**Product:** folding air-resistance rowing machine for the home

**Who and why**
- Adults in flats who want full-length rowing strokes but can't leave a two-metre machine on the floor.
- Used dry and indoors, by one person at a time.

**Use**
- User mass up to 110 kg; peak pull at the handle 400 N.
- Seat travel at least 700 mm; handle travel at least 1,200 mm.
- Resistance comes from air alone and grows with effort, with nothing to set. Aim for 100 to 300 N at a handle speed of 1.5 m/s.
- No dead spot at the start of a stroke: the fan keeps at least half its speed over a 1.5 s return.
- The handle draws itself back with 10 to 30 N over its whole travel.

**Floor space and moving**
- In use: at most 2,200 mm long and 550 mm wide.
- Stored: at most 1,000 mm of floor length, and it can't fall open.
- Mass at most 32 kg. One person moves it without carrying it.
- Stands firm on floors that are 10 mm out of level.

**Safety**
- No slot over the fan wider than 8 mm.

**Counter**
- Shows time, strokes, rate and energy.
- Runs on one AAA cell (10.5 x 44.5 mm, 1.5 V), changed without tools.

**Business**
- 20,000 machines a year.
- Factory cost at most €120, packed.
- Processes and suppliers are open.

## Design

## What the rower does to the machine

A 110 kg user weighs 110 x 9.81 = 1,080 N. I add a fifth to the 400 N pull for jerks, which makes 480 N. The feet push back that pull and also accelerate the body: 480 + 110 x 2.9 = 800 N, or 400 N a pedal.

Air drag sets the speeds. Torque grows with the square of fan speed and power with its cube, so the fan must turn fast while the handle moves at only 1.5 m/s.

## Choices that fix the layout

| Question | Taken | Weighed against it | Why that loses |
|---|---|---|---|
| Storage | Whole rail swings up at its front end | Rail that lifts off; rail hinged halfway | The loose rail is 1,284 mm long: too long to lie within the 1,000 mm allowed, and free to fall if it is stood up. A halfway hinge puts a joint in the rollers' track |
| Fan speed | Strap drum, then a belt step-up of about 3.8 | Strap wound on the fan's shaft | That needs a 12 mm coil radius. 1,200 mm of 1.5 mm strap fills a 24 mm radius with no core at all |
| Handle return | Spiral spring on the drum | Elastic cord | A cord that may double its length needs 1,200 mm free. The fixed front part is about 840 mm long, so the cord needs pulleys or must cross the hinge |
| Frame and rail | Welded mild steel | Aluminium | An aluminium rail saves about 3 kg, which the mass limit doesn't need, and sags three times as much. The cost aim decides for steel |

The fan stands at the front in a bent tube loop, which also carries the console. The drum sits 259.5 mm behind the fan's axle. A sloping leg behind it holds the pedals and the rail's hinge. It stands on a levelling foot, whose M8 stud screws into the leg's 8 mm end plate.

## A rail that carries 1,080 N and still folds

The rail is an 80 x 40 x 2 box tube, held at the hinge and at a rear post 1,125 mm behind it. With the rower at mid-span, 1,080 x 1,125 / 4 = 304 N m. Over a section modulus of 6.56 cm³ that is 46 MPa, and the sag is about 1.2 mm.

Two flanged rollers run on top of the rail and one runs under it. The lower axle is drawn up in slots to take out play. Rubber pads stop the carriage after 826 mm.

The rail turns 100 degrees on a 10 mm bolt until it meets a floor plate, past upright. An 8 mm pin locks it in both positions. In use, a knob also clamps its nose under the hinge's top plate. Before folding, the user rolls the seat forward and takes out the knob and the pin.

## Turning a pull into wind

The strap winds on a 66 mm core, 7.2 turns for 1,759 mm. A one-way clutch drives a 120 mm belt wheel, and an eight-rib belt turns a 30 mm pulley on the fan's hub. At full coil a 480 N pull puts 480 x 45 / 60 = 360 N on the belt, or 45 N a rib. The clutch sees 22 N m of its 138; its 30 mm bore is set by the hub, which has the drum's bearing inside.

At 1.5 m/s on the full coil the fan turns at 126 rad/s. With an assumed drag factor of 120e-6 N m s², power is 240 W and the handle feels 160 N.

The fan alone has an inertia of about 0.011 kg m² and would keep under a third of its speed over the return. A 6 x 20 steel hoop in its rim weighs 1.1 kg and adds 1.1 x 0.1845² = 0.037 kg m². The fan then keeps nearly two thirds.

The fan's axle lies in open slots. Eye bolts pull it forward to tension the belt.

## Getting the handle back

The spring is a 0.5 x 20 strip, 5.9 m long, with 46 N mm a turn. Twelve turns at rest give 552 N mm, or 12.3 N on the full coil, of which the clutch's drag takes about 2 N. Turning the cassette gives six of them; the spring's free shape has to be set so that packing it into its case gives the other six. Ten turns would leave only 10 x 46 / 45 - 2 = 8.2 N. At the strap's end, 19 turns give about 26 N and 1,060 MPa, against about 1,400 MPa tensile strength. It is shut in a cassette, so nobody handles it wound.

## Pedal bolts that don't bend in their threads

Each pedal sits 64 mm outside its boss. If one bolt takes all 400 N, it bends with 26 N m. On a 13.9 mm shank that is 97 MPa; at the 9.8 mm neck it would be nearly three times as much. So the plain shank runs 36 mm into a reamed bore and the thread lies behind it. The 20 mm boss sees 68 MPa at the leg's face.

## Materials and processes at 20,000 a year

| Pieces | Material | Process | What it asks of the shape |
|---|---|---|---|
| Loop | Steel tube, flat oval 50 x 25 x 1.5 | Mandrel bending | Straights between bends |
| Rail, leg, beams, stabilizers | Steel tube | Sawn, drilled in a jig | Stock sections |
| Axle plates, saddle, hinge, seat plates | S235 plate | Blanked, some bent | One thickness, round corners |
| Cages and covers | HIPS | Injection moulding | 2.5 mm walls, draft, slots along the pull |
| Fan | Glass-filled PP | Moulded round hub and hoop | Blades thinner toward the free edge |
| Drum, spring case | Glass-filled PA6 | Injection moulding | Cored hub, ribs |
| Belt wheel | Glass-filled PBT | Injection moulding | Straight clutch seat; PBT hardly swells in damp air |
| Rollers, guide pulley | Acetal | Moulded, bearing seats bored | Seats reached from the ends |
| Pedals, foot caps | PP | Moulded with slides | Ribs underneath, drafted sockets |
| Seat | Foam on a 3 mm steel plate | Moulded over the plate | Round edges |
| Hubs | Free-cutting steel | Turned | Bearing seats open to the ends |

The volume pays for dies and moulds. The frame is MIG welded and powder coated. Bearings, clutch, belt, screws, knob, pin, middle foot, display, reed sensor and connectors are bought.

## Order of assembly

1. Weld and coat the frame, then fit the middle foot, the guide pulley and the panel.
2. Build the drum with its clutch, belt wheel and spring cassette.
3. Build the fan, belt and cage in a nest. Slide the frame's slots over the fan's axle and screw the cage to the frame.
4. Loop the belt over its wheel, lift the drum into its slots, tension the belt and lock the nuts.
5. Fit the handle, turn the cassette six turns and screw it fast.
6. Fit covers, counter, front foot and pedals.
7. Build the carriage, roll it onto the rail, and add stops and rear foot.
8. Hang the rail on its hinge.

## Check against the brief

| Target | Verdict |
|---|---|
| 110 kg user, 400 N pull | To be tested. Worked stresses are 46 MPa in the rail and 68 MPa in the bosses; the leg is estimated at 90 MPa, against 235 MPa yield |
| Seat travel 700 mm | Met: 826 mm |
| Handle travel 1,200 mm | Met: 1,759 mm |
| 100 to 300 N at 1.5 m/s | To be tested. 160 N estimated at the catch and, as the coil shrinks, 160 x (45 / 37.7)³ = 270 N after 1,200 mm. But the fan may give only half, and 80 N at the catch would call for larger blades or a higher belt ratio |
| Half speed after 1.5 s | To be tested. Nearly two thirds estimated |
| Return force 10 to 30 N | To be tested. With the cassette turned six turns, 12 x 46 / 45 - 2 = 10.3 N is estimated at rest, but the clutch's drag is a guess and leaves only 0.3 N to spare. If that falls short, each further turn of the cassette adds 1 N, and 55 MPa in the spring. The far end, at 26 N, is within limits. At 1,060 MPa there, the spring's room to wind and its life must be tested too |
| 2,200 x 550 mm in use | Met: 1,980 x 470 mm |
| 1,000 mm stored, locked | Met: about 890 mm with the knob stowed in the rail; pinned |
| 32 kg, moved by one person | Met by estimate: 28.4 kg, tipped onto two front wheels |
| 10 mm out of level | Met. Where the floor falls away, the rear feet reach 13 mm with full thread. Where it rises toward the rear, a fixed middle foot would lift, as the rear feet only wind down; so the middle foot winds down too. It lifts by less than the floor rises at the rear, so 10 mm is enough, and its 30 mm stud reaches 30 - 8 = 22 mm with full thread |
| Slots up to 8 mm | Met: 6 mm at most |
| Counter, one AAA, no tools | Change without tools: met, as the counter lifts out by a fingernail notch. The clip's room is drawn 44.3 mm long, so the clip bought must have contacts that spring back at least 0.2 mm for a 44.5 mm cell. The four readings rest on the chip's program and are to be tested |
| €120 | Not costed. Stock steel sections, blanked plates and standard bearings serve it, but parts, assembly and packing have to be priced before release |

A trade-off I accept:
- Folding takes several steps, because the knob holds the rail's nose to the hinge's top plate and has to come right out first.

## Feet that drop out and a seat edge to test

- The seat's plate is 3 mm thick, because at 2 mm it may yield locally if half the rower's weight rests on its very edge. The third millimetre cuts the stress to (2 / 3)² = 44% and adds about 0.7 kg; that load is still to be tested.
- Missed: a rear levelling foot comes out if it is wound down 20 mm. Its bolt needs a stop that meets the nut between 10 and 13 mm; how it fits under the tube's top wall has to be worked out.
- The middle foot has no stop either. It comes out at 30 mm, three times the 10 mm that it needs. Its stud needs one that meets the end plate between 10 and 22 mm, and a way to fit it inside the leg.

The model below has neither stop, and that holds up its release.

design.py (build123d, millimetres) builds the pieces and their assembly, and ends with product, the parts list, where each made piece names the folder of its shop programs. Its other words: bodies: what moves as one, the first standing still; joins: how the copies of a body hold; joints: a tree, each at 0 in the pose drawn; stops: copies that meet at the end of a range; couples: gears, screws, belts and cables; springs: their two ends; cables: drawn only; order: each copy with the way it comes from, and how far; show: about six seconds of the product at work; comes_out: pulls right out; seat: steadied by a rider; carries: the load of its use; yearly: how many are made in a year; spec: the ratings, loads, sizes and flows of such a product. Part 1 of 3:

FILE: design.py
"""Folding air-resistance rowing machine."""
from functools import cache
from math import asin, cos, degrees, dist, pi, radians, sin, tan

from build123d import *


# Layout. Places on the machine are (along the rail, above it), from the fan's axle.
TILT, AXLE_HEIGHT = 3, 280  # the rail rises to the rear
SIDES = (-1, 1)  # left, right
WALL, DRAFT = 2.5, 1  # mouldings
PILOT, SCREW_HOLE, WELL = 3.3, 4.6, 9  # for ST4.2 tapping screws

# Loop. Places on the console are (across, up the slope, off it), from the end of the loop's bend.
LOOP_DEEP, LOOP_WIDE, LOOP_WALL = 50, 25, 1.5  # flat oval tube
LOOP_Y, LOOP_BEND, LOOP_LEAN, LOOP_TOP, LOOP_AT = 67.5, 75, 42, 118, (159, 139)
INSIDE = LOOP_Y - LOOP_WIDE / 2
SADDLE_T, SADDLE_LONG, SADDLE_FLAT, SADDLE_WRAP, SADDLE_HOLES = 2.5, 164, 36, 150, 45
TAB_T, TAB_LONG, TAB_WIDE, TAB_HOLE = 2.5, 45, 22, 34
TAB_UP, TAB_DOWN = 86, -369  # along the loop's upper and lower straights

# Axle plates, beams and leg
PLATE_T, BRIDGE_T, DRUM_AT, AXLE_SLOT = 4, 5, 259.5, 10.4
EAR_FROM, EAR_TO, EAR_DEEP = -54, 27, 24  # on the console: each plate's ear props the bridge, and shuts the gap between cage and loop
BEAM, BEAM_LONG, BEAM_DROP, CROSS = (15, 30, 1.5), 150, 20, (30, 30, 2)
LEG, LEG_ANGLE, LEG_TOP, PIVOT_AT, REST = (60, 30, 2), 60, 173, (436, -179), 85
BOSS_D, BOSS_LONG = 20, 164
BOSS_BORE, BOSS_DEEP = 14, 36  # a pedal bolt's plain shank bears in this bore, so that its thread isn't bent
BOSS_DRILL, BOSS_CONE = 13.5, 0.45  # the drill's cone is the seat of the bolt's shoulder
BOSS_THREAD, M6_THREAD = (12, 10.2, 24, 30), (6, 5, 16, 20)  # size, core, tapped and drilled depth
SOLE, SOLE_FLOOR, SOLE_AT, SOLE_PLATE = (40, 8, 30), 12, -5, (46, 72, 8)  # the middle foot: across, its stud's size and length; the stud stands forward, clear of the leg's rear wall
LEAD_HOLE, LEAD_CLEAR, LEAD_AT, LEAD_EXIT, CLIP_EYE = 12, 18, -27, (477, 24), 2.2
JACK, PLUG = (14, 8, 6), (13, 6, 4)  # the lead's connectors

# Rail and hinge
RAIL, RAIL_Z, RAIL_FROM, RAIL_TO = (80, 40, 2), -149, 465, 1749
RAIL_TOP, RAIL_UNDER = RAIL_Z + RAIL[1] / 2, RAIL_Z - RAIL[1] / 2
HINGE_T, HINGE_TOP_T, HINGE_GAP, HINGE_FROM, HINGE_TO, HINGE_TOP_TO, FOLD = 5, 6, 82, 392, 606, 541, 100
HINGE_X, PIN_X, HINGE_Z, KNOB_X = 561, 592.5, -144, 492
HINGE_Y, HINGE_HOLE, PIN_HOLE = HINGE_GAP / 2 + HINGE_T, 10.3, 8.3
HINGE_BOLT_D, HINGE_HEAD, HINGE_SOCKET = 10, (17, 5), (6, 3.5)
HINGE_BOLT_LONG = 2 * HINGE_Y - 0.5  # it ends within the far cheek, so that its end screw clamps both cheeks
BUSH_D, FOLD_SLEEVE = 20, (9, 12, RAIL[0])  # bore, outside, length
BALL_D, BALL_OUT, BALL_AT = 3, 0.9, -94.5  # the lock pin's detent
STOPS, STOP_D, STOP_HOLE, PAD = (638, 1652), 12, 12.2, (32, 15, 18.4, 5)  # pad: across, high, recess across, deep
STOP_LONG = RAIL[0] + 2 * (PAD[1] - PAD[3])  # the washers seat on the shaft, not on the rubber
SENSOR_X, SENSOR_D, RIVET_HOLE, RIVET_HEAD = 1109, 12, 11, 12

# Stabilizers, post and caps
OVAL, OVAL_Z, FRONT_X, FRONT_Y, REAR_Y = (70, 40, 1.5), 38, -158, 163, 123
POST_X, POST_T, POST_TOP, POST_FOOT, POST_HALF, POST_ANGLE = 1686, 3, 88, 40, 34, 78.5
POST_HOLES = [(x, 22 * s) for x in (-32, 32) for s in SIDES]
CAP_WIDE, CAP_LONG, CAP_SKIRT, CAP_EAVES, CAP_CHAMFER = 84, 72, 30, 53, (16, 19)
SOCKET, SOCKET_PLAY, CAP_SCREW, CAP_BOSS, CAP_RIBS = 28, 0.2, 15, 5, 12
CASTOR_D, CASTOR_WIDE, CASTOR_AT, CASTOR_PIN = 48, 18, (-32, 25), (5, 40)  # the pin is shut in between the tube and the cap's end
LEVEL_D, LEVEL_HIGH, LEVEL_Y, LEVEL_Z, LEVEL_WINDOW = 38, 12, 50, 35, 44
LEVEL_PAD, LEVEL_BOLT, LEVEL_NUT_Z = (20.6, 37, 18), 45, 1
REAR_MITRE, REAR_WALL = 34, 2  # the rear tube's top runs on over the levelling wheels, and takes their thrust
REAR_SOCKET = (31, 31, 0.5)  # depth at its floor, mitre, draft

# Seat and carriage. Heights are from the middle of the rail.
SEAT_X, SEAT_Z = 1288, 69
SEAT_ROWS = [  # along, half width, height, shoulder: the front ramp, the dish, the back
    [(-164, 80, 17, 14), (-150, 113, 23, 24), (-128, 131, 32, 32), (-103, 145, 41, 37)],
    [(-103, 145, 41, 37), (-50, 171, 33, 35), (15, 183, 29, 32), (55, 177, 36, 31), (84, 166, 49, 29)],
    [(84, 166, 49, 29), (99, 159, 46, 28), (113, 149, 31, 22), (126, 127, 11, 10)]]
SEAT_PANEL, SEAT_PANEL_DEEP = [(-88, -93, 4), (30, -128, 8), (30, 128, 8), (-88, 93, 4)], 1.5
SEAT_BASE, SEAT_T, SEAT_HOLES = [(-159, 99, 25), (-45, 168, 150), (40, 178, 150), (119, 144, 25)], 3, (78, 71)  # one side of the plate that backs the whole cushion
SIDE_T, SIDE_Y, SIDE_HALF, SIDE_KNEE, SIDE_TOE, SIDE_FLANGE = 3, 50, 93, 23, (30, -47), 29
ROLLER_LONG, ROLLER_D, TREAD_D, WAIST_D, ROLLER_X, SPACER = 92, 39, 29, 26, 67, (8.4, 15, 4)
ROLLER_Z = (RAIL[1] + TREAD_D) / 2
ROLLERS = [(-ROLLER_X, ROLLER_Z), (ROLLER_X, ROLLER_Z), (0, -ROLLER_Z)]
ROLLER_SLEEVE = (8.4, 12, 78)  # takes the bolt's squeeze between the bearings' inner rings
BRACKET_T, BRACKET_HIGH, BRACKET_Z, BRACKET_LEG = 2, 38, 43, 38
TUG_T, TUG_AT, TUG_LONG, TUG_WIDE, TUG_LEG, EYE_T = 1.5, 30, 30, 16, 9, 3

# Pedals: x toward the heel, z off the pivot
PEDAL_Y, PEDAL_DECK, PEDAL_WALL, PEDAL_HUB, PEDAL_BORE = 146, 32, 3, (-63.5, 65), 14.4
PEDAL_BOLT, PEDAL_NECK = (13.9, 185), (9.8, 4)  # shank and length, under an M12 head; the thread's undercut
PEDAL = [(-148, -65, 50), (150, -51, 50), (150, 51, 50), (-20, 66, 300), (-148, 52, 62)]
KEEL = [(-160, 23), (-75, 4, 150), (0, -20, 60), *[(REST + 10 * s, PEDAL_BOLT[0] / 2, 20) for s in SIDES], (160, 21)]
HEEL_OUTER, HEEL_INNER = [(62, 0), (64, 7, 3), (100, 32, 60), (140, 42, 20), (160, 42)], [(-88, 0), (-55, 33, 20), (140, 42, 20), (160, 42)]
HEXAGONS = {6: (10, 4), 8: (13, 5.3), 12: (18, 7.5)}  # ISO 4017 heads: across flats, high
DIAMOND, STRAP_X, STRAP_WIDE, STRAP_Z, STRAP_TOP = 21, -19, 50, 15, 134

# Cage and covers: z out from the middle of the machine
CAGE_R, CAGE_FLAT, CAGE_KNEE = 222.5, (173, 52), (207.5, 38)
SLOTS = [(113, 164, 6, 36), (176, 199, 6, 36), (209, 217, 5, 72), (99, 104, 5, 20)]  # from, to, width, count
CAGE_BOSSES, CAGE_BOSS_R = (95, 185, 315), 204
HOOD_R, HOOD_SHOULDER, HOOD_SIDE, HOOD_LONG = 98.5, (96, 58), (80, 74), 283
DISC, DISC_HOLE = (52, 46, 4.5), 44
DISC_FINGERS, DISC_BARB, PRY_SLOT, NAIL_NOTCH = (44, 10), 0.6, (6, 1.2), (20, 1.2)  # pitch and width; slot and notch: width and height
TONGUE_FROM, TONGUE_HALF, TONGUE_END, TONGUE_HIGH, COVER_SCREWS = 232, 44, 20, 1.5, [(102, -85), (161, -85), (355, -39)]

# Drive: z to the left
AXLE_D, AXLE_LONG, AXLE_THREAD, AXLE_CHAMFER, GROOVE = 10, 140, 25, 0.8, (9.6, 1.1)
HUB_D, HUB_HALF, HUB_BORE, PULLEY_D, BELT_Y, WHEEL_D, WHEEL_HALF = 32, 42, 19, 30, 31.5, 120, 10.5
RIBS, RIB_PITCH, RIB_DEEP, RIB_TIP, RIB_ANGLE, BELT_BACK = 8, 2.34, 1.8, 0.5, 40, 1.7  # ISO 9982 section PJ
FAN_R, FAN_BACK, FAN_FRONT, FAN_RING, BLADES = 190, -19, 38, 160, 9
HOOP = (6, 20)  # flat steel in the fan's rim: its inertia carries the fan through the return
CORE_R, SPOOL_HALF, FLANGES, ARBOR_R, ARBOR_TO = 33, 11.5, (50, 57), 20, 37.5
CASE_R, CASE_FROM, CASE_FLOOR, LID_T, CASE_SCREWS = 58, 15.5, 38, 1.5, [(37 * s, -22) for s in SIDES]
SPRING, SPRING_R, SPRING_END, SPRING_STEP, SPRING_HALVES, HOOK_R, HOOK, HOOK_TAIL = (0.5, 20), 22.5, 56.1, 0.6, 40, 2.8, 3.3, 8
SPRING_EYE, SPRING_LEAD = (ARBOR_R + SPRING[0] / 2, 24), 28  # where its first half turns end: the eye is set round the arbor, and keeps the hook in its slit
SPRING_PRELOAD = 12 * 360
WEBBING, COIL_HALVES, COIL_STEP, TAKE_OFF, SLIT = (22, 1.5), 14, 1.6, 58, 2
B608, B6000, B6900, CLUTCH = (8, 22, 7), (10, 26, 8), (10, 22, 6), (30, 62, 16)  # bore, outside, width
CLUTCH_Z, CLUTCH_GROOVE, OUTER_KEYWAY = -38, (28.6, 1.6), (6, 2)  # for a DIN 471 circlip; the CSK30PP's outer keyway
DRIVE_KEY, KEYWAYS, KEYWAY_Z = (18, 8, 5), (3.1, 2), -26  # DIN 6885-3: its depth in the hub and in the clutch
END_FLOAT = 0.2  # each bearing's seat is so much deeper than the bearing
GUIDE_AT, GUIDE_D, GUIDE_FLANGE, GUIDE_HALF, FORK_HALF, FORK_T, FORK_HIGH = (-37, 8), 34, 44, 14, 16, 3, 26
SLEEVE = (6.4, B6000[0] - 0.04, 2 * FORK_HALF)  # plated, it slips through the bearings

# Console, counter and handle
PANEL_Z, PANEL_HALF, PANEL_FROM, WINDOW = LOOP_DEEP / 2, 62, -75, (-54, -12)
BRIDGE_TO, GUARD = 24, (94, 2.2, 43)  # a wall under the panel keeps fingers from the fan
HANDLE_AT, HOOK_Y, HOOK_WIDE = (-40, 55), 38, 26
BAR, GRIP_BORE, GRIP_D, GRIP_LONG = (28, 1.5, 436), 27.2, 33, 206.5
COUNTER_AT, BEZEL, BAY = 81, (86, 112, 3.5), (80, 104)
DISPLAY_AT, LENS, KEY_AT, KEY_D, TRAY, TRAY_AT = (2.5, 31), (32, 29), (-26.5, 31), 10, (66, 48, 10), -17
LENS_GATE, GATE_POCKET = (0, 11.5), (3.5, 0.6)  # under the lens's margin; a pocket in its seat takes the gate's stub
BOARD, BOARD_AT, BOARD_Z, BACK_Z, BACK_T = (72, 37, 1.6), 29.5, -7.1, -13.5, 2  # below the panel's face
COUNTER_SCREWS, WIRE_HOLE, CELL_AT = [(31 * s, y) for y in (43, -47.8) for s in SIDES], (28, 18), 28
LCD, LCD_PINS, LCD_PITCH, LCD_ROW, LCD_LIFT = (36, 20, 2.8), 12, 2, -11.27, 2.5

UP, DOWN = (Align.CENTER, Align.CENTER, Align.MIN), (Align.CENTER, Align.CENTER, Align.MAX)
MACHINE = Pos(0, 0, AXLE_HEIGHT) * Rot(0, -TILT, 0)
SLOPE = Pos(LOOP_AT[0], 0, LOOP_AT[1]) * Rot(0, 90 - LOOP_LEAN, 0) * Rot(0, 0, 90)
STRUT = Pos(PIVOT_AT[0], 0, PIVOT_AT[1]) * Rot(0, LEG_ANGLE, 0)


def point(place, x=0, y=0, z=0):
    return (place * Pos(x, y, z)).position


def on_slope(up, off):
    """A place on the console, as a place on the machine."""
    p = point(SLOPE, 0, up, off)
    return p.X, p.Z


ROUND_X, OVAL_TOP = (OVAL[0] - OVAL[1]) / 2, OVAL_Z + OVAL[1] / 2
COPE_AT, COPE_D = point((MACHINE * SLOPE).inverse(), FRONT_X + ROUND_X, 0, OVAL_Z), OVAL[1] + 2 * SADDLE_T
LEG_FOOT = (point(MACHINE * STRUT).Z - SOLE_FLOOR - SOLE_PLATE[2]) / sin(radians(LEG_ANGLE - TILT))
POST_HIGH = (point(MACHINE, POST_X, 0, RAIL_UNDER).Z - OVAL_TOP) / cos(radians(TILT))
REAR_X = point(MACHINE, POST_X, 0, RAIL_UNDER - POST_HIGH).X
TAB_SCREWS = [on_slope(TAB_UP, -TAB_HOLE), on_slope(-LOOP_BEND - TAB_HOLE, TAB_DOWN)]
PANEL_TAB_AT = LOOP_TOP + (INSIDE**2 - (TAB_WIDE / 2) ** 2) ** 0.5


# Shapes that several pieces share
def outline(corners, inset=0):
    """A polygon; a third number rounds that corner."""
    with BuildSketch() as sketch:
        Polygon(*[c[:2] for c in corners], align=None)
        for x, y, *r in corners:
            if r:
                fillet(sketch.vertices().sort_by_distance((x, y, 0))[0], r[0])
        if inset:
            offset(amount=-inset)
    return sketch.sketch


def rectangle(long, wide, r=0, x=0, y=0):
    return [(x + a * long / 2, y + b * wide / 2, r)[:3 if r else 2] for a, b in ((-1, -1), (1, -1), (1, 1), (-1, 1))]


def prism(corners, start, long, plane=Plane.XY, taper=0, inset=0):
    """An outline carried along the plane's normal; it narrows by the taper."""
    with BuildPart() as part:
        with BuildSketch(plane.offset(start)):
            add(outline(corners, inset))
        extrude(amount=long, taper=taper)
    return part.part


def turned(profile):
    with BuildPart() as part:
        with BuildSketch(Plane.XZ):
            add(outline(profile))
        revolve(axis=Axis.Z)
    return part.part


def peg(d, start, end, draft=DRAFT):
    """A drafted boss or core pin, d across at its end."""
    return turned([(0, start), (d / 2 + abs(end - start) * tan(radians(draft)), start), (d / 2, end), (0, end)])


def tapped(d, core, thread, deep):
    """A tapped blind hole, down from z = 0."""
    return turned([(0, 0), (d / 2, 0), (d / 2, -thread), (core / 2, -thread), (core / 2, -deep), (0, -deep - 0.3 * core)])


def plate(t, corners, holes=(), windows=()):
    with BuildPart() as part:
        with BuildSketch():
            add(outline(corners))
            for x, y, d in holes:
                with Locations((x, y)):
                    Circle(d / 2, mode=Mode.SUBTRACT)
            for window in windows:
                add(outline(window), mode=Mode.SUBTRACT)
        extrude(amount=t)
    return part.part


def flange(t, r, wide, at, angle, leaf, holes=()):
    """A bend that starts at y = at, and the leaf beyond it."""
    axis = Axis((0, at, t + r), (1, 0, 0))
    with BuildPart() as part:
        with BuildSketch(Plane.XZ.offset(-at)):
            Rectangle(wide, t, align=(Align.CENTER, Align.MIN))
        revolve(axis=axis, revolution_arc=angle)
        add(plate(t, leaf, holes).moved(Pos(0, at)).rotate(axis, angle))
    return part.part


def channel(t, wide, at, angle, leaf, holes=(), leaf_holes=()):
    """A web with a leaf bent up on both sides, at a radius of one thickness."""
    with BuildPart() as part:
        add(flange(t, t, wide, at, angle, leaf, leaf_holes))
        mirror(about=Plane.XZ)
        add(plate(t, rectangle(wide, 2 * at), holes))
    return part.part


def box_tube(section, start, end, r=None):
    """Along x."""
    w, h, wall = section
    with BuildPart() as part:
        with BuildSketch(Plane.YZ.offset(start)):
            RectangleRounded(w, h, r or 1.5 * wall)
            RectangleRounded(w - 2 * wall, h - 2 * wall, (r or 1.5 * wall) - wall, mode=Mode.SUBTRACT)
        extrude(amount=end - start)
    return part.part


def make_ring(bore, outside, high):
    with BuildPart() as part:
        Cylinder(outside / 2, high, align=UP)
        Cylinder(bore / 2, high, align=UP, mode=Mode.SUBTRACT)
    return part.part


# The welded frame
def make_loop():
    corner = LOOP_BEND * (1 - cos(pi / 4))
    with BuildPart() as part:
        with BuildLine() as path:
            for x in (-LOOP_Y, LOOP_Y):
                Line((x, -LOOP_BEND, COPE_AT.Z), (x, -LOOP_BEND, -LOOP_BEND))
                ThreePointArc((x, -LOOP_BEND, -LOOP_BEND), (x, corner - LOOP_BEND, -corner), (x, 0, 0))
                Line((x, 0, 0), (x, LOOP_TOP, 0))
            ThreePointArc((-LOOP_Y, LOOP_TOP, 0), (0, LOOP_TOP + LOOP_Y, 0), (LOOP_Y, LOOP_TOP, 0))
        with BuildSketch(Plane((-LOOP_Y, -LOOP_BEND, COPE_AT.Z))):
            SlotOverall(LOOP_DEEP, LOOP_WIDE, rotation=90)
            SlotOverall(LOOP_DEEP - 2 * LOOP_WALL, LOOP_WIDE - 2 * LOOP_WALL, rotation=90, mode=Mode.SUBTRACT)
        sweep(path=path.wire())
        with Locations(COPE_AT):  # both ends are notched to the saddle
            Cylinder(COPE_D / 2, 4 * LOOP_Y, rotation=(0, 90, 0), mode=Mode.SUBTRACT)
    return part.part


SADDLE_LIP = [(SADDLE_LONG / 2, 0), (SADDLE_LONG / 2, 4), (-SADDLE_LONG / 2, 4), (-SADDLE_LONG / 2, 0)]
SADDLE = dict(t=SADDLE_T, corners=[(-SADDLE_LONG / 2, -SADDLE_FLAT, 4), (SADDLE_LONG / 2, -SADDLE_FLAT, 4), (SADDLE_LONG / 2, 0), (-SADDLE_LONG / 2, 0)],
              holes=[(s * SADDLE_HOLES, -ROUND_X, 9) for s in SIDES])


def make_saddle():
    with BuildPart() as part:
        add(plate(**SADDLE))
        add(flange(SADDLE_T, OVAL[1] / 2, SADDLE_LONG, 0, SADDLE_WRAP, SADDLE_LIP))
    return part.part


SLOT = AXLE_SLOT / 2
AXLE_PLATE = dict(t=PLATE_T, corners=[  # a fork for the fan's axle, a slot from below for the drum's
    (-TUG_AT, -18, 2), (55, -18, 20), (92, -92, 8), (172, -92, 8), (200, -45, 20),
    (DRUM_AT - SLOT, -45, 3), (DRUM_AT - SLOT, SLOT, 5), (DRUM_AT + SLOT, SLOT, 5), (DRUM_AT + SLOT, -47, 3),
    (364, -47, 8), (369, -20, 8), (346, 24, 10), (192, 78, 10),
    *[(*on_slope(up, off), 3) for up, off in ((EAR_FROM, PANEL_Z - BRIDGE_T), (EAR_TO, PANEL_Z - BRIDGE_T), (EAR_TO, -EAR_DEEP))],
    (*on_slope(EAR_DEEP - LOOP_BEND, -EAR_DEEP), LOOP_BEND - EAR_DEEP), (101, 18, 30), (-TUG_AT, 18, 2),
    (-TUG_AT, SLOT, 2), (14, SLOT, 5), (14, -SLOT, 5), (-TUG_AT, -SLOT, 2)],
    holes=[(x, y, 4) for x, y in COVER_SCREWS] + [(DRUM_AT + x, y, SCREW_HOLE) for x, y in CASE_SCREWS])
TAB = dict(t=TAB_T, corners=[(0, -TAB_WIDE / 2), (TAB_LONG, -TAB_WIDE / 2, 3), (TAB_LONG, TAB_WIDE / 2, 3), (0, TAB_WIDE / 2)], holes=[(TAB_HOLE, 0, SCREW_HOLE)])
SOLE_BLANK = dict(t=SOLE_PLATE[2], corners=rectangle(*SOLE_PLATE[:2], 4), holes=[(SOLE_AT, 0, SOLE[1])])
CHEEK = dict(t=HINGE_T, corners=[(HINGE_FROM - HINGE_X, RAIL_UNDER - HINGE_Z, 3), (HINGE_TO - HINGE_X, RAIL_UNDER - HINGE_Z, 3), (HINGE_TO - HINGE_X, RAIL_TOP - HINGE_Z, 5), (HINGE_FROM - HINGE_X, RAIL_TOP - HINGE_Z, 3)],
             holes=[(0, 0, HINGE_HOLE), (PIN_X - HINGE_X, 0, PIN_HOLE)])
NOTCH_X = PIVOT_AT[0] - KNOB_X - (RAIL_TOP - PIVOT_AT[1]) / tan(radians(LEG_ANGLE)) + LEG[1] / 2 / sin(radians(LEG_ANGLE))
NOTCH_Y = LEG[0] / 2 + 0.2
HINGE_TOP = dict(t=HINGE_TOP_T, holes=[(0, 0, 13)], corners=[  # notched round the leg
    (HINGE_FROM - KNOB_X, -HINGE_Y, 3), (HINGE_TOP_TO - KNOB_X, -HINGE_Y, 3), (HINGE_TOP_TO - KNOB_X, HINGE_Y, 3), (HINGE_FROM - KNOB_X, HINGE_Y, 3),
    (HINGE_FROM - KNOB_X, NOTCH_Y, 3), (NOTCH_X, NOTCH_Y, 3), (NOTCH_X, -NOTCH_Y, 3), (HINGE_FROM - KNOB_X, -NOTCH_Y, 3)])
FLOOR_FROM = HINGE_X + (HINGE_Z - RAIL_UNDER - (HINGE_Z - RAIL_UNDER + HINGE_T) * cos(radians(FOLD))) / sin(radians(FOLD))  # stops the folded rail past centre
HINGE_FLOOR = dict(t=HINGE_T, corners=rectangle(HINGE_TO - FLOOR_FROM, 2 * HINGE_Y, 2.5))

BRIDGE_Y = LOOP_Y - ((LOOP_WIDE / 2) ** 2 - (LOOP_WIDE / 2 - BRIDGE_T) ** 2) ** 0.5
BRIDGE = dict(t=BRIDGE_T, holes=[(s * HOOK_Y, HANDLE_AT[0], 5) for s in SIDES], corners=[  # carries the guide pulley and the hooks
    (-BRIDGE_Y, BRIDGE_TO, 3), (-BRIDGE_Y, -12, 5), (-INSIDE - 1, -56, 3), (-FORK_HALF, -56, 3), (-FORK_HALF, WINDOW[1], 3),
    (FORK_HALF, WINDOW[1], 3), (FORK_HALF, -56, 3), (INSIDE + 1, -56, 3), (BRIDGE_Y, -12, 5), (BRIDGE_Y, BRIDGE_TO, 3)])
FORK_FROM, FORK_Z = WINDOW[1] + FORK_T + 1, PANEL_Z - BRIDGE_T - FORK_HIGH / 2
FORK_HOLE = (FORK_Z - GUIDE_AT[1], FORK_FROM - 2 * FORK_T - GUIDE_AT[0])

FORK = dict(t=FORK_T, wide=FORK_HIGH, at=FORK_HALF - FORK_T, angle=90, leaf=[  # the pulley's bolt slides into the slots
    (FORK_HIGH / 2, 0), (FORK_HIGH / 2, FORK_HOLE[1] - 3.2, 2), (FORK_HOLE[0] - 3.2, FORK_HOLE[1] - 3.2, 3), (FORK_HOLE[0] - 3.2, FORK_HOLE[1] + 3.2, 3),
    (FORK_HIGH / 2, FORK_HOLE[1] + 3.2, 2), (FORK_HIGH / 2, FORK_HOLE[1] + 16, 5), (-FORK_HIGH / 2, FORK_HOLE[1] + 16, 3), (-FORK_HIGH / 2, 0)])


def make_axle_plate():
    return plate(**AXLE_PLATE)


def make_tab():
    return plate(**TAB)


def make_foot_plate():
    return plate(**SOLE_BLANK)


def make_hinge_cheek():
    return plate(**CHEEK)


def make_hinge_top():
    return plate(**HINGE_TOP)


def make_hinge_floor():
    return plate(**HINGE_FLOOR)


def make_bridge():
    return plate(**BRIDGE)


def make_pulley_fork():
    return channel(**FORK)


def make_side_beam():
    return box_tube(BEAM, 0, BEAM_LONG)


def make_cross_beam():
    with BuildPart() as part:
        add(box_tube(CROSS, PLATE_T - INSIDE, INSIDE - PLATE_T))
        Hole(LEAD_HOLE / 2)
        Cylinder(LEAD_CLEAR / 2, CROSS[1], align=DOWN, mode=Mode.SUBTRACT)  # the lead hangs clear of this edge
    return part.part


def make_leg():
    with BuildPart() as part:
        add(box_tube(LEG, -LEG_TOP, LEG_FOOT + LEG[1]))
        split(bisect_by=Plane((LEG_FOOT, 0, 0), z_dir=Vector(-1, 0, 1 / tan(radians(LEG_ANGLE - TILT)))))
        with Locations(*[Location((x, 0, 0), (90, 0, 0)) for x in (0, REST)]):
            Hole(BOSS_D / 2)
        with Locations((LEAD_AT, 0, 0)):
            Cylinder(LEAD_HOLE / 2, LEG[1], align=UP, mode=Mode.SUBTRACT)
    return part.part


def tapped_bar(d, long, hole):
    with BuildPart() as part:
        Cylinder(d / 2, long)
        with Locations(Pos(0, 0, long / 2), Pos(0, 0, -long / 2) * Rot(180, 0, 0)):
            add(hole, mode=Mode.SUBTRACT)
    return part.part


def shouldered(d, long):
    """A pedal bolt's shank or its bore, down from z = 0."""
    r = BOSS_DRILL / 2
    return turned([(0, 0), (d / 2, 0), (d / 2, -long), (r, -long), (BOSS_THREAD[0] / 2, -long - BOSS_CONE), (0, -long - BOSS_CONE)])


def make_pedal_boss():
    with BuildPart() as hole:
        add(shouldered(BOSS_BORE, BOSS_DEEP))
        add(tapped(*BOSS_THREAD).moved(Pos(0, 0, -BOSS_DEEP)))
    return tapped_bar(BOSS_D, BOSS_LONG, hole.part)


# Rail, hinge and feet
RAIL_CROSS_HOLES = [(HINGE_X, HINGE_Z - RAIL_Z, HINGE_HOLE), (PIN_X, HINGE_Z - RAIL_Z, PIN_HOLE), *[(x, 0, STOP_HOLE) for x in STOPS]]


def rivet_seat():
    """The hole for a flush rivet nut, up into a wall from z = 0."""
    return turned([(0, 0), (RIVET_HEAD / 2, 0), (RIVET_HOLE / 2, (RIVET_HEAD - RIVET_HOLE) / 2), (RIVET_HOLE / 2, 5), (0, 5)])


def make_rail():
    with BuildPart() as part:
        add(box_tube(RAIL, 0, RAIL_TO - RAIL_FROM))
        for x, z, d in RAIL_CROSS_HOLES:
            with Locations(Location((x - RAIL_FROM, 0, z), (90, 0, 0))):
                Hole(d / 2)
        with Locations((KNOB_X - RAIL_FROM, 0, 0)):
            Hole(BUSH_D / 2)
        with Locations(Location((SENSOR_X - RAIL_FROM, 0, 0), (-90, 0, 0))):
            Cylinder(SENSOR_D / 2, RAIL[0], align=UP, mode=Mode.SUBTRACT)
        with Locations((LEAD_EXIT[0] - RAIL_FROM, LEAD_EXIT[1])):
            Cylinder(LEAD_HOLE / 2, RAIL[1], align=DOWN, mode=Mode.SUBTRACT)
        with Locations(*[(POST_X - RAIL_FROM + x, y, -RAIL[1] / 2) for x, y in POST_HOLES]):
            add(rivet_seat(), mode=Mode.SUBTRACT)
    return part.part


def make_knob_bush():
    return make_ring(12, BUSH_D, RAIL[1])


def make_fold_sleeve():
    """Under the rail. It comes in line with the cheeks' holes when the rail is folded, and the lock pin goes through it."""
    return make_ring(*FOLD_SLEEVE)


def make_stop_shaft():
    return tapped_bar(STOP_D, STOP_LONG, tapped(*M6_THREAD))


def make_stop_pad():
    across, high, recess, deep = PAD
    return turned([(STOP_D / 2, 0), (across / 2, 0), (across / 2 - 0.3, high, 1), (recess / 2 + 0.3, high, 0.5), (recess / 2, high - deep, 0.5), (STOP_D / 2, high - deep)])


HINGE_BOLT = [(0, -HINGE_BOLT_LONG), (HINGE_BOLT_D / 2 - 0.5, -HINGE_BOLT_LONG), (HINGE_BOLT_D / 2, 0.5 - HINGE_BOLT_LONG), (HINGE_BOLT_D / 2, 0),
              (HINGE_HEAD[0] / 2, 0), (HINGE_HEAD[0] / 2, 3, 1.5), (5, HINGE_HEAD[1], 2), (0, HINGE_HEAD[1])]


def make_hinge_bolt():
    with BuildPart() as part:
        add(turned(HINGE_BOLT))
        with BuildSketch(Plane.XY.offset(HINGE_HEAD[1])):
            RegularPolygon(HINGE_SOCKET[0] / 2, 6, major_radius=False)
        extrude(amount=-HINGE_SOCKET[1], mode=Mode.SUBTRACT)
        with Locations(Location((0, 0, -HINGE_BOLT_LONG), (180, 0, 0))):
            add(tapped(*M6_THREAD), mode=Mode.SUBTRACT)
    return part.part


def tube_end(y, mitre, side=1):
    """The plane that a stabilizer is sawn on: through its underside at y, and facing inward."""
    return Plane((0, side * y, -OVAL[1] / 2), z_dir=(0, -side, tan(radians(mitre))))


def stabilizer(half, nuts=(), mitre=0, wall=OVAL[2]):
    with BuildPart() as part:
        with BuildSketch(Plane.XZ):
            SlotOverall(*OVAL[:2])
            SlotOverall(OVAL[0] - 2 * wall, OVAL[1] - 2 * wall, mode=Mode.SUBTRACT)
        extrude(amount=half + CAP_LONG, both=True)
        for s in SIDES:
            split(bisect_by=tube_end(half + SOCKET, mitre, s))
        with Locations(*[(0, s * (half + CAP_SCREW), 0) for s in SIDES]):
            Cylinder(PILOT / 2, OVAL[1], align=DOWN, mode=Mode.SUBTRACT)
        for y in nuts:
            add(rivet_seat().moved(Location((0, y, OVAL[1] / 2), (180, 0, 0))), mode=Mode.SUBTRACT)
    return part.part


def make_front_stabilizer():
    return stabilizer(FRONT_Y, (-SADDLE_HOLES, SADDLE_HOLES))


def make_rear_stabilizer():
    return stabilizer(REAR_Y, mitre=REAR_MITRE, wall=REAR_WALL)


POST_BEND = POST_T * (2 - cos(radians(POST_ANGLE)))
POST = dict(t=POST_T, wide=POST_TOP, at=POST_HALF, angle=POST_ANGLE, holes=[(x, y, 9) for x, y in POST_HOLES], leaf=[
    (POST_TOP / 2, 0), *[(x, (POST_HIGH - POST_BEND + x * tan(radians(TILT))) / sin(radians(POST_ANGLE)), 1.5) for x in (POST_FOOT / 2, -POST_FOOT / 2)], (-POST_TOP / 2, 0)])
WEB_TOP = POST_HALF + POST_T * sin(radians(POST_ANGLE))
WEB_HIGH = POST_HIGH - POST_T / 2 * tan(radians(TILT))
WEB_FOOT = WEB_TOP + (WEB_HIGH - POST_BEND) / tan(radians(POST_ANGLE))
WEB_HEAD = WEB_TOP + (POST_T - POST_BEND) / tan(radians(POST_ANGLE))
POST_WEB = dict(t=POST_T, corners=[(-WEB_HEAD, POST_T, 4), (WEB_HEAD, POST_T, 4), (WEB_FOOT, WEB_HIGH, 1.5), (-WEB_FOOT, WEB_HIGH, 1.5)])


def make_post():
    return channel(**POST)


def make_post_web():
    return plate(**POST_WEB)


@cache
def cap_body(wall=0):
    """A foot cap's outside, or the room in it. y runs outward from its inner face."""
    x, roof = CAP_WIDE / 2 - wall, OVAL_TOP + SOCKET_PLAY
    top = [(59.5 - 1.1 * wall, roof), (1 + wall, roof)] if wall else [(57.5, 63), (1, 60.5)]
    with BuildPart() as part:
        add(prism([(-x, 0), (x, 0), (x - 1, CAP_EAVES - 0.7 * wall, 4 - wall), (0, 72 - 1.1 * wall, 90 - wall), (1 - x, CAP_EAVES - 0.7 * wall, 4 - wall)], 0, -CAP_LONG, Plane.XZ))
        add(prism([(wall, 0), (CAP_LONG - wall, 0), (CAP_LONG - 0.5 - wall, CAP_SKIRT - 0.2 * wall), *top], -CAP_WIDE, 2 * CAP_WIDE, Plane.YZ), mode=Mode.INTERSECT)
    return part.part


def cap_socket(end=SOCKET, mitre=0, draft=0):
    """Its floor is level; a deep one has draft in its roof."""
    with BuildPart() as part:
        for y in (-30, CAP_LONG):
            play = SOCKET_PLAY + (CAP_LONG - y) * tan(radians(draft))
            with BuildSketch(Plane.XZ.offset(-y)):
                with Locations((0, play / 2)):
                    SlotOverall(OVAL[0] + play, OVAL[1] + play)
        loft(ruled=True)
        split(bisect_by=tube_end(end, mitre))
    return part.part.moved(Pos(0, 0, OVAL_Z))


def foot_cap(ribs, socket):
    """ribs: (length, width, x, y) of the walls that stand in it."""
    with BuildPart() as inner:
        for long, wide, x, y in [(CAP_WIDE, 2.6, 0, SOCKET + 1.3), *ribs]:
            add(prism(rectangle(long, wide, 0, x, y), 64, -64, taper=0.5))
        with Locations((0, CAP_SCREW)):
            add(peg(9, OVAL_Z, CAP_BOSS))
        add(prism(rectangle(2, CAP_SCREW, 0, 0, CAP_SCREW / 2 + 1), OVAL_Z, 8 - OVAL_Z, taper=0.5))
        add(cap_body(WALL / 2), mode=Mode.INTERSECT)
    with BuildPart() as part:
        add(cap_body())
        add(cap_body(WALL), mode=Mode.SUBTRACT)
        add(inner.part)
        add(socket, mode=Mode.SUBTRACT)
        with Locations((0, CAP_SCREW)):
            add(peg(SCREW_HOLE, 0, OVAL_Z, 0.5), mode=Mode.SUBTRACT)
    return part.part


def level_window():
    return prism(rectangle(LEVEL_WINDOW, LEVEL_HIGH + 0.4, 1, 0, LEVEL_Z + LEVEL_HIGH / 2 - 0.2), -SOCKET - 2.6, -CAP_LONG, Plane.XZ)


TUBE_ROOF = OVAL_TOP - REAR_WALL


def make_rear_cap():
    with BuildPart() as props:  # between the levelling wheel and the tube's top wall
        for s in SIDES:
            add(prism(rectangle(3, CAP_LONG / 2, 0, s * CAP_RIBS, 0.75 * CAP_LONG), LEVEL_Z + LEVEL_HIGH, TUBE_ROOF - 0.1 - LEVEL_Z - LEVEL_HIGH))
        add(cap_body(WALL / 2), mode=Mode.INTERSECT)
    with BuildPart() as part:
        add(foot_cap([(2.6, CAP_LONG, s * CAP_RIBS, CAP_LONG / 2) for s in SIDES], cap_socket(*REAR_SOCKET)))  # these guide the levelling foot
        add(props.part)
        add(level_window(), mode=Mode.SUBTRACT)
    return part.part


CASTOR_Y = SOCKET + 3


def castor_room():
    """The chamfer that the cap tips over, and the wheel's opening."""
    x = -CAP_WIDE / 2
    with BuildPart() as part:
        add(prism([(x + CAP_CHAMFER[0], 0), (x, CAP_CHAMFER[1]), (x, 0)], 1, -CAP_LONG - 2, Plane.XZ))
        add(prism(rectangle(8, CASTOR_WIDE + 2.6, 0, x + 3, CASTOR_Y + CASTOR_WIDE / 2 + 1), 0, 50, taper=0.5))
    return part.part


def castor_pin_hole():
    return Solid.make_cylinder(CASTOR_PIN[0] / 2 - 0.04, CASTOR_Y + CASTOR_WIDE + 7, Plane((CASTOR_AT[0], -1, CASTOR_AT[1]), z_dir=(0, 1, 0)))


def make_right_front_cap():
    with BuildPart() as part:
        add(foot_cap([*[(2.6, SOCKET + 2, s * CAP_RIBS, SOCKET / 2 + 1) for s in SIDES], (CAP_WIDE, 2.6, 0, CASTOR_Y + CASTOR_WIDE + 3.6)], cap_socket()))
        add([castor_room(), castor_pin_hole()], mode=Mode.SUBTRACT)
    return part.part


def make_left_front_cap():
    return mirror(make_right_front_cap(), Plane.XZ)


def make_transport_wheel():
    r, bore, half = CASTOR_D / 2, CASTOR_PIN[0] / 2 + 0.15, CASTOR_WIDE / 2
    side = [(r - 0.3, half, 1), (r - 3, half), (r - 3.3, 1.5, 1), (bore + 3, 1.5, 1), (bore + 2.7, half + 1), (bore + 0.1, half + 1)]
    return turned([(r, 0), *side, (bore, 0), *[(c[0], -c[1], *c[2:]) for c in side[::-1]]])


def make_levelling_wheel():
    r = LEVEL_D / 2
    with BuildPart() as part:
        add(peg(LEVEL_D - 0.4, LEVEL_HIGH, 0))
        with PolarLocations(r + 0.2, 24):
            add(peg(2.8, 0, LEVEL_HIGH), mode=Mode.SUBTRACT)
        add(turned([(10, 0), (r - 3.6, 0), (r - 3.8, LEVEL_HIGH - 3), (10.2, LEVEL_HIGH - 3)]), mode=Mode.SUBTRACT)
        with BuildSketch(Plane.XY.offset(LEVEL_NUT_Z)):  # moulded round an ISO 4032 M8 nut
            RegularPolygon(6.5, 6, major_radius=False)
        extrude(amount=6.8, mode=Mode.SUBTRACT)
        Hole(4.3)
    return part.part


LEVEL_BOLT_AT = Location((0, 0, TUBE_ROOF - LEVEL_BOLT), (180, 0, 0))  # its tip stops at the tube's top wall


def make_levelling_pad():
    with BuildPart() as part:
        add(prism(rectangle(*LEVEL_PAD[:2], 2), LEVEL_PAD[2], -LEVEL_PAD[2], taper=DRAFT))
        add(make_hex_bolt(8, LEVEL_BOLT).moved(LEVEL_BOLT_AT), mode=Mode.SUBTRACT)
    return part.part


# Seat and carriage
def seat_section(x, half, high, shoulder):
    lean = -0.05 if x == SEAT_ROWS[-1][-1][0] else 0.05 if x == SEAT_ROWS[0][0][0] else 0  # draft on both ends
    top = x + lean * high
    with BuildLine() as section:
        for s in SIDES:
            Bezier((x, s * half, 0), (top, s * (half - 0.1 * shoulder), high), (top, s * (half - shoulder), high))
        Line((top, shoulder - half, high), (top, half - shoulder, high))
        Line((x, -half, 0), (x, half, 0))
    return Face(section.wire())


SEAT_NUTS = [(a * SEAT_HOLES[0], b * SEAT_HOLES[1]) for b in SIDES for a in SIDES]
SEAT_PAN = dict(t=SEAT_T, corners=[(x, -y, r) for x, y, r in SEAT_BASE] + SEAT_BASE[::-1], holes=[(x, y, 9) for x, y in SEAT_NUTS])


def make_seat_base():
    return plate(**SEAT_PAN)


def seat_insert():
    with BuildPart() as part:
        add(make_seat_base())
        with Locations(*[(x, y, SEAT_T) for x, y in SEAT_NUTS]):
            add(make_weld_nut())
    return part.part


def seat_pocket():
    """The room that the base and its closed nuts take in the foam."""
    with BuildPart() as part:
        add(seat_insert())
        with Locations(*SEAT_NUTS):
            Cylinder(5, SEAT_T + 14.5, align=UP)
    return part.part


def make_seat():
    ramp, dish, back = [Solid.make_loft([seat_section(*row).outer_wire() for row in rows]) for rows in SEAT_ROWS]
    with BuildPart() as panel:
        add(prism(SEAT_PANEL, 10, 50))
        add(dish.moved(Pos(0, 0, -SEAT_PANEL_DEEP)), mode=Mode.SUBTRACT)
    with BuildPart() as part:
        add([ramp, dish, back])
        add(panel.part, mode=Mode.SUBTRACT)
        add(seat_pocket(), mode=Mode.SUBTRACT)
    return part.part


SIDE_BEND, SILL = SEAT_Z - 2 * SIDE_T, TUG_AT - ROLLER_Z
SIDE_TAPER = [(-SIDE_HALF, SIDE_KNEE, 5), (-SIDE_TOE[0], SIDE_TOE[1] - 2, 6), (SIDE_TOE[0], SIDE_TOE[1] - 2, 6), (SIDE_HALF, SIDE_KNEE, 5)]
SIDE = dict(t=SIDE_T, corners=[*SIDE_TAPER, (SIDE_HALF, SIDE_BEND), (-SIDE_HALF, SIDE_BEND)], holes=[(s * ROLLER_X, ROLLER_Z, 8.2) for s in SIDES], windows=[[
    (-19, 24, 2), (-19, SILL, 2), (-4.2, SILL, 1.5), (-4.2, -ROLLER_Z - 6, 4), (4.2, -ROLLER_Z - 6, 4), (4.2, SILL, 1.5), (19, SILL, 2), (19, 24, 2)]])
SIDE_LIP = dict(t=SIDE_T, r=SIDE_T, wide=2 * SIDE_HALF, at=SIDE_BEND, angle=90, holes=[(s * SEAT_HOLES[0], SEAT_HOLES[1] - SIDE_Y - 2 * SIDE_T, 9) for s in SIDES],
                leaf=[(SIDE_HALF, 0), (SIDE_HALF, SIDE_FLANGE, 5), (-SIDE_HALF, SIDE_FLANGE, 5), (-SIDE_HALF, 0)])
BRACKET_X = SIDE_HALF + 2 * BRACKET_T
BRACKET = dict(t=BRACKET_T, wide=BRACKET_HIGH, at=SIDE_Y + SIDE_T - BRACKET_T, angle=90, holes=[(9, 0, 5)], leaf_holes=[(ROLLER_Z - BRACKET_Z, SIDE_HALF - ROLLER_X, 8.4)],
               leaf=[(BRACKET_HIGH / 2, 0), (BRACKET_HIGH / 2, BRACKET_LEG, 18), (-BRACKET_HIGH / 2, BRACKET_LEG, 5), (-BRACKET_HIGH / 2, 0)])
TUG = dict(t=TUG_T, wide=TUG_LONG, at=TUG_WIDE / 2 - 2 * TUG_T, angle=90, holes=[(0, 0, 6.4)],
           leaf=[(TUG_LONG / 2, 0), (TUG_LONG / 2, TUG_LEG, 1.5), (-TUG_LONG / 2, TUG_LEG, 1.5), (-TUG_LONG / 2, 0)])


def make_seat_plate():
    with BuildPart() as part:
        add(plate(**SIDE))
        add(flange(**SIDE_LIP))
    return part.part


def make_cross_bracket():
    return channel(**BRACKET)


def make_u_bracket():
    return channel(**TUG)


def spool_bore(half, bearing, waist):
    """From a spool's end to its middle: the seat of a ball bearing, then a drafted bore."""
    seat, floor = bearing[1] / 2 - 0.045, half - bearing[2] - END_FLOAT
    return [(seat, half), (seat, floor), (bearing[1] / 2 - 0.8, floor), (waist / 2, 0)]


TREAD_FROM, TREAD_TO = 25, RAIL[0] / 2 + 0.5

ROLLER_BORE, GUIDE_BORE = spool_bore(ROLLER_LONG / 2, B608, 19.6), spool_bore(GUIDE_HALF, B6000, 24.2)


def spool(profile):
    with BuildPart() as part:
        add(turned(profile))
        mirror(about=Plane.XY)
    return part.part

def make_roller():
    half = ROLLER_LONG / 2
    return spool([(WAIST_D / 2, 0), (WAIST_D / 2, TREAD_FROM - 4), (TREAD_D / 2, TREAD_FROM), (TREAD_D / 2, TREAD_TO), (ROLLER_D / 2, TREAD_TO + 1.5), (ROLLER_D / 2, half - 2.2), (WAIST_D / 2 + 0.5, half - 2), (WAIST_D / 2 + 0.3, half), *ROLLER_BORE])


def make_roller_sleeve():
    return make_ring(*ROLLER_SLEEVE)


def make_spacer():
    return make_ring(*SPACER)


# Pedals
def pedal_wall(high):
    with BuildPart() as part:
        add(prism(PEDAL, PEDAL_DECK, high, taper=0.6))
        add(prism(PEDAL, PEDAL_DECK + high, -high, taper=0.6, inset=PEDAL_WALL + 0.5 - abs(high) * tan(radians(0.6))), mode=Mode.SUBTRACT)
    return part.part


def pedal_slots():
    """The strap's way through both skirts, and the two slots in the inner wall."""
    slots = [(STRAP_X, STRAP_Z, -75, 28), (STRAP_X, STRAP_Z, 52, 23), (-16, PEDAL_DECK + 10, -75, 28), (-16, PEDAL_DECK + 20, -75, 28)]
    return [prism(rectangle(*((STRAP_WIDE + 1.6, 2.4) if z == STRAP_Z else (68, 3)), 1, x, z), -y, -long, Plane.XZ) for x, z, y, long in slots]


@cache
def make_right_pedal():
    under, across = PEDAL_DECK - PEDAL_WALL, Plane.XZ
    with BuildPart() as skirt:
        add(pedal_wall(-52))
        for long, wide, x, y in [*[(320, 2.2, 0, y) for y in (-22, 22)], *[(2.2, 140, x, 0) for x in (-105, -65, 0, 45, REST, 120)]]:  # ribs
            low = PEDAL_BOLT[0] / 2 + 0.4 if x else STRAP_Z + 1  # those that the strap passes under are shallower
            add(prism(rectangle(long, wide, 0, x, y), under + 1, low - under - 1, taper=DRAFT))
        add(prism(PEDAL, PEDAL_DECK, -52, taper=0.6), mode=Mode.INTERSECT)
        add(prism([*KEEL, (160, -30), (-160, -30)], -80, 160, across), mode=Mode.SUBTRACT)
    with BuildPart() as heel:
        for edge, way in ((HEEL_OUTER, -80), (HEEL_INNER, 80)):
            add(prism([*edge, (160, 0)], 0, way, across).moved(Pos(0, 0, PEDAL_DECK)))
        add(pedal_wall(44), mode=Mode.INTERSECT)
    with BuildPart() as beads:  # along both sides
        for z in (19, 23.5, 28):
            add(prism(PEDAL, z, 2, inset=-1.2))
        add(prism(PEDAL, 0, PEDAL_DECK, inset=1.5), mode=Mode.SUBTRACT)
        add(prism(rectangle(240, 160, 1, 5), 0, PEDAL_DECK), mode=Mode.INTERSECT)
    with BuildPart() as part:
        add(prism(PEDAL, PEDAL_DECK, -PEDAL_WALL, inset=1))
        add([skirt.part, heel.part, beads.part])
        with BuildSketch(Plane.XY.offset(PEDAL_DECK)):  # diamond tread
            for angle in (-30, 30):
                with GridLocations(0, DIAMOND / cos(radians(angle)), 1, 13):
                    Rectangle(420, 2, rotation=angle)
            add(outline(PEDAL, 13), mode=Mode.INTERSECT)
            add(outline(PEDAL, 12) - outline(PEDAL, 14))
        extrude(amount=1)
        for y, inner in zip(PEDAL_HUB, (-56, 62)):
            with Locations(Rot(-90, 0, 0)):
                add(peg(19.6, inner, y))
        with Locations(Rot(90, 0, 0)):
            Hole(PEDAL_BORE / 2)
        add(pedal_slots(), mode=Mode.SUBTRACT)
    return part.part


PEDAL_SHANK = PEDAL_Y + PEDAL_HUB[1] + 0.5 - BOSS_LONG / 2 + BOSS_DEEP  # its shoulder seats on the floor of the boss's bore, and leaves the pedal free; thread-locked


def make_pedal_bolt():
    d, long = PEDAL_BOLT
    with BuildPart() as part:
        add(make_hex_bolt(BOSS_THREAD[0], long))
        with Locations((0, 0, -PEDAL_SHANK - PEDAL_NECK[1])):
            add(make_ring(PEDAL_NECK[0], d, PEDAL_NECK[1]), mode=Mode.SUBTRACT)
        add(shouldered(d, PEDAL_SHANK))
    return part.part


def make_left_pedal():
    return mirror(make_right_pedal(), Plane.XZ)


# Cage and covers
@cache
def hood(wall=0):
    """The long hood from the fan's hub to the drum, or the room in it."""
    profile = [(0, 0), (HOOD_R - wall, 0), (HOOD_SHOULDER[0] - wall, HOOD_SHOULDER[1] - 0.4 * wall), (HOOD_SIDE[0] - 0.4 * wall, HOOD_SIDE[1] - wall), (0, HOOD_SIDE[1] - wall)]
    with BuildPart() as part:
        add(prism([*profile[1:-1], *[(-r, z) for r, z in profile[-2:0:-1]]], 0, HOOD_LONG, Plane.YZ))
        for x, way in ((0, 1), (HOOD_LONG, -1)):
            with BuildSketch(Plane((x, 0, 0), x_dir=(0, way, 0), z_dir=(way, 0, 0))):
                add(outline(profile))
            revolve(axis=Axis((x, 0, 0), (0, 0, 1)), revolution_arc=180)
    return part.part


@cache
def cage_body(wall=0):
    flat, knee = (CAGE_FLAT[0], CAGE_FLAT[1] - wall), (CAGE_KNEE[0] - 0.88 * wall, CAGE_KNEE[1] - 0.55 * wall)
    rim = [(CAGE_R - wall - 0.4, 0)] if wall else [(CAGE_R - 1.5, 3), (CAGE_R - 0.1, 3), (CAGE_R, 0)]
    with BuildPart() as part:
        with BuildSketch(Plane.XZ):
            with BuildLine():
                Polyline(knee, *rim, (0, 0), (0, flat[1]), flat)
                TangentArc(flat, knee, tangent=(1, 0))
            make_face()
        revolve(axis=Axis.Z)
        add(hood(wall))
    return part.part


def polar(r, angle):
    return r * cos(radians(angle)), r * sin(radians(angle))


def well(floor, top):
    """A drafted well for a screw's head, with the hole through its floor."""
    return turned([(0, floor - WALL - 1), (SCREW_HOLE / 2, floor - WALL - 1), (SCREW_HOLE / 2, floor), (WELL / 2, floor), (WELL / 2 + (top - floor) * tan(radians(DRAFT)), top), (0, top)])


def cage_wells():
    return [well(WALL, CAGE_FLAT[1]).moved(Pos(polar(CAGE_BOSS_R, a))) for a in CAGE_BOSSES]


@cache
def cage_shell():
    edge, low, top = LOOP_DEEP / 2 + 1, -HOOD_R - 2, HOOD_SIDE[1] + 1
    corner = on_slope(edge - LOOP_BEND, -edge)
    clear = [(400, low), (corner[0] - (corner[1] - low) / tan(radians(LOOP_LEAN)), low, 2), (*corner, LOOP_BEND - edge), (*on_slope(BRIDGE_TO + 5, -edge), 2), on_slope(BRIDGE_TO + 5, 90), (400, 150)]
    bosses = [polar(CAGE_BOSS_R, a) for a in CAGE_BOSSES] + TAB_SCREWS
    with BuildPart() as part:
        add(cage_body())
        with Locations(*TAB_SCREWS):
            add(peg(9, CAGE_KNEE[1], INSIDE - TAB_T))
            add(peg(PILOT - 0.1, INSIDE, CAGE_KNEE[1], 0.5), mode=Mode.SUBTRACT)
        add(cage_body(WALL), mode=Mode.SUBTRACT)
        add(prism(clear, top, -top - 1, taper=DRAFT), mode=Mode.SUBTRACT)  # room for the loop and the drum
        Hole(DISC_HOLE)
        slots = []
        for start, end, wide, count in SLOTS:
            high = CAGE_KNEE[1] + 1 if start > CAGE_KNEE[0] else CAGE_FLAT[1] + 1
            for angle in [(90 + 360 * k / count) % 360 for k in range(count)]:
                x, y = polar(1, angle)
                first = max(start, (HOOD_R + 8) / max(abs(y), 0.1)) if x > 0.01 else start  # they stop short of the hood
                near = min(dist(polar(r, angle), boss) for r in (first, end) for boss in bosses)
                if end - first > 4 and near > 11 and not (angle < 55 and end > CAGE_FLAT[0]):
                    slots.append(prism(rectangle(end - first, wide, 0, (first + end) / 2), high, 4 - high, taper=DRAFT).rotate(Axis.Z, angle))
        add(slots, mode=Mode.SUBTRACT)
    return part.part


def cage(boss, holes):
    with BuildPart() as bosses:  # three screws join the halves
        with Locations(*[polar(CAGE_BOSS_R, a) for a in CAGE_BOSSES]):
            add(boss)
        add(cage_body(WALL / 2), mode=Mode.INTERSECT)
    with BuildPart() as part:
        add([cage_shell(), bosses.part])
        add(holes, mode=Mode.SUBTRACT)
    return part.part


def make_left_cage():
    return cage(peg(8.4, 50, 0, 0.5), [peg(PILOT - 0.4, 0, 37, 0.5).moved(Pos(polar(CAGE_BOSS_R, a))) for a in CAGE_BOSSES])


def make_right_cage():
    return mirror(cage(peg(WELL + 4.4, 50, 0), cage_wells()), Plane.XY)


def hub_cap_room():
    """Its hollow, and the slot for a screwdriver under its lower edge."""
    foot, top, high = DISC
    return [turned([(0, 0), (foot - 2, 0), (top - 0.5, high - 2), (0, high - 2)]), prism(rectangle(PRY_SLOT[0], 10, 0, 0, -foot), 0, PRY_SLOT[1], taper=DRAFT)]


def make_hub_cap():
    foot, top, high = DISC  # the axle's nuts are reached behind it
    r, barb = DISC_HOLE - 0.1, DISC_HOLE + DISC_BARB
    with BuildPart() as fingers:  # four; it guards the fan, so it is pushed on by hand, but their steep ledges give way only to a screwdriver
        add(turned([(r - 1, high - 1), (barb + 0.1, high - 1), (barb + 0.1, 0), (r, 0), (r, -WALL), (barb, -WALL - 0.15), (barb, -WALL - 1), (r - 0.1, -5), (r - 0.85, -5)]))
        with BuildSketch(Plane.XY.offset(high)):
            with GridLocations(DISC_FINGERS[0], 0, 2, 1):
                Rectangle(DISC_FINGERS[1], 2 * foot)
        extrude(amount=-12, taper=0.5, mode=Mode.INTERSECT)
    with BuildPart() as part:
        add(turned([(0, high), (top, high), (foot - 0.1, 2), (foot, 0), (0, 0)]))
        add(hub_cap_room(), mode=Mode.SUBTRACT)
        add(fingers.part)
    return part.part


def cover_notches():
    """For the fan below, within the cage's outline, and for the leg behind."""
    leg = [(p.X, p.Z) for p in (point(STRUT, x, 0, z * (LEG[1] / 2 + 1.5)) for x, z in ((-LEG_TOP, -1), (-100, -1), (-100, 1), (-LEG_TOP, 1)))]
    return [prism([(0, -110), (172, -110), (172, -80), (0, -80)], 0, FAN_FRONT + 6, taper=DRAFT), prism(leg, 0, LEG[0] / 2 + 1, taper=DRAFT)]


def cover_wells():
    return [well(INSIDE + WALL, HOOD_SIDE[1] + 1).moved(Pos(p)) for p in COVER_SCREWS]


@cache
def make_left_cover():
    edge, top = LOOP_DEEP / 2 + 1, HOOD_SIDE[1] + 1
    front = [on_slope(-LOOP_BEND - edge, -400), (*on_slope(-LOOP_BEND - edge, edge), LOOP_BEND + edge + 1), on_slope(200, edge), on_slope(200, -400)]
    with BuildPart() as tongue:  # the raised panel over the top
        add(hood(-TONGUE_HIGH))
        add(prism([(TONGUE_END, -TONGUE_HALF, TONGUE_HALF - 1), (120, -TONGUE_HALF - 2), (120, TONGUE_HALF + 2), (TONGUE_END, TONGUE_HALF, TONGUE_HALF - 1)], TONGUE_FROM, 200, Plane.YZ), mode=Mode.INTERSECT)
    with BuildPart() as wells:
        with Locations(*COVER_SCREWS):
            add(peg(WELL + 4.4, top, INSIDE))
        add(hood(WALL / 2), mode=Mode.INTERSECT)
    with BuildPart() as part:
        add([hood(), tongue.part])
        add(hood(WALL), mode=Mode.SUBTRACT)
        add(prism(front, top, -top - 1, taper=0.5, inset=-0.5), mode=Mode.SUBTRACT)
        add(cover_notches(), mode=Mode.SUBTRACT)
        add(wells.part)
        add(cover_wells(), mode=Mode.SUBTRACT)
    return part.part
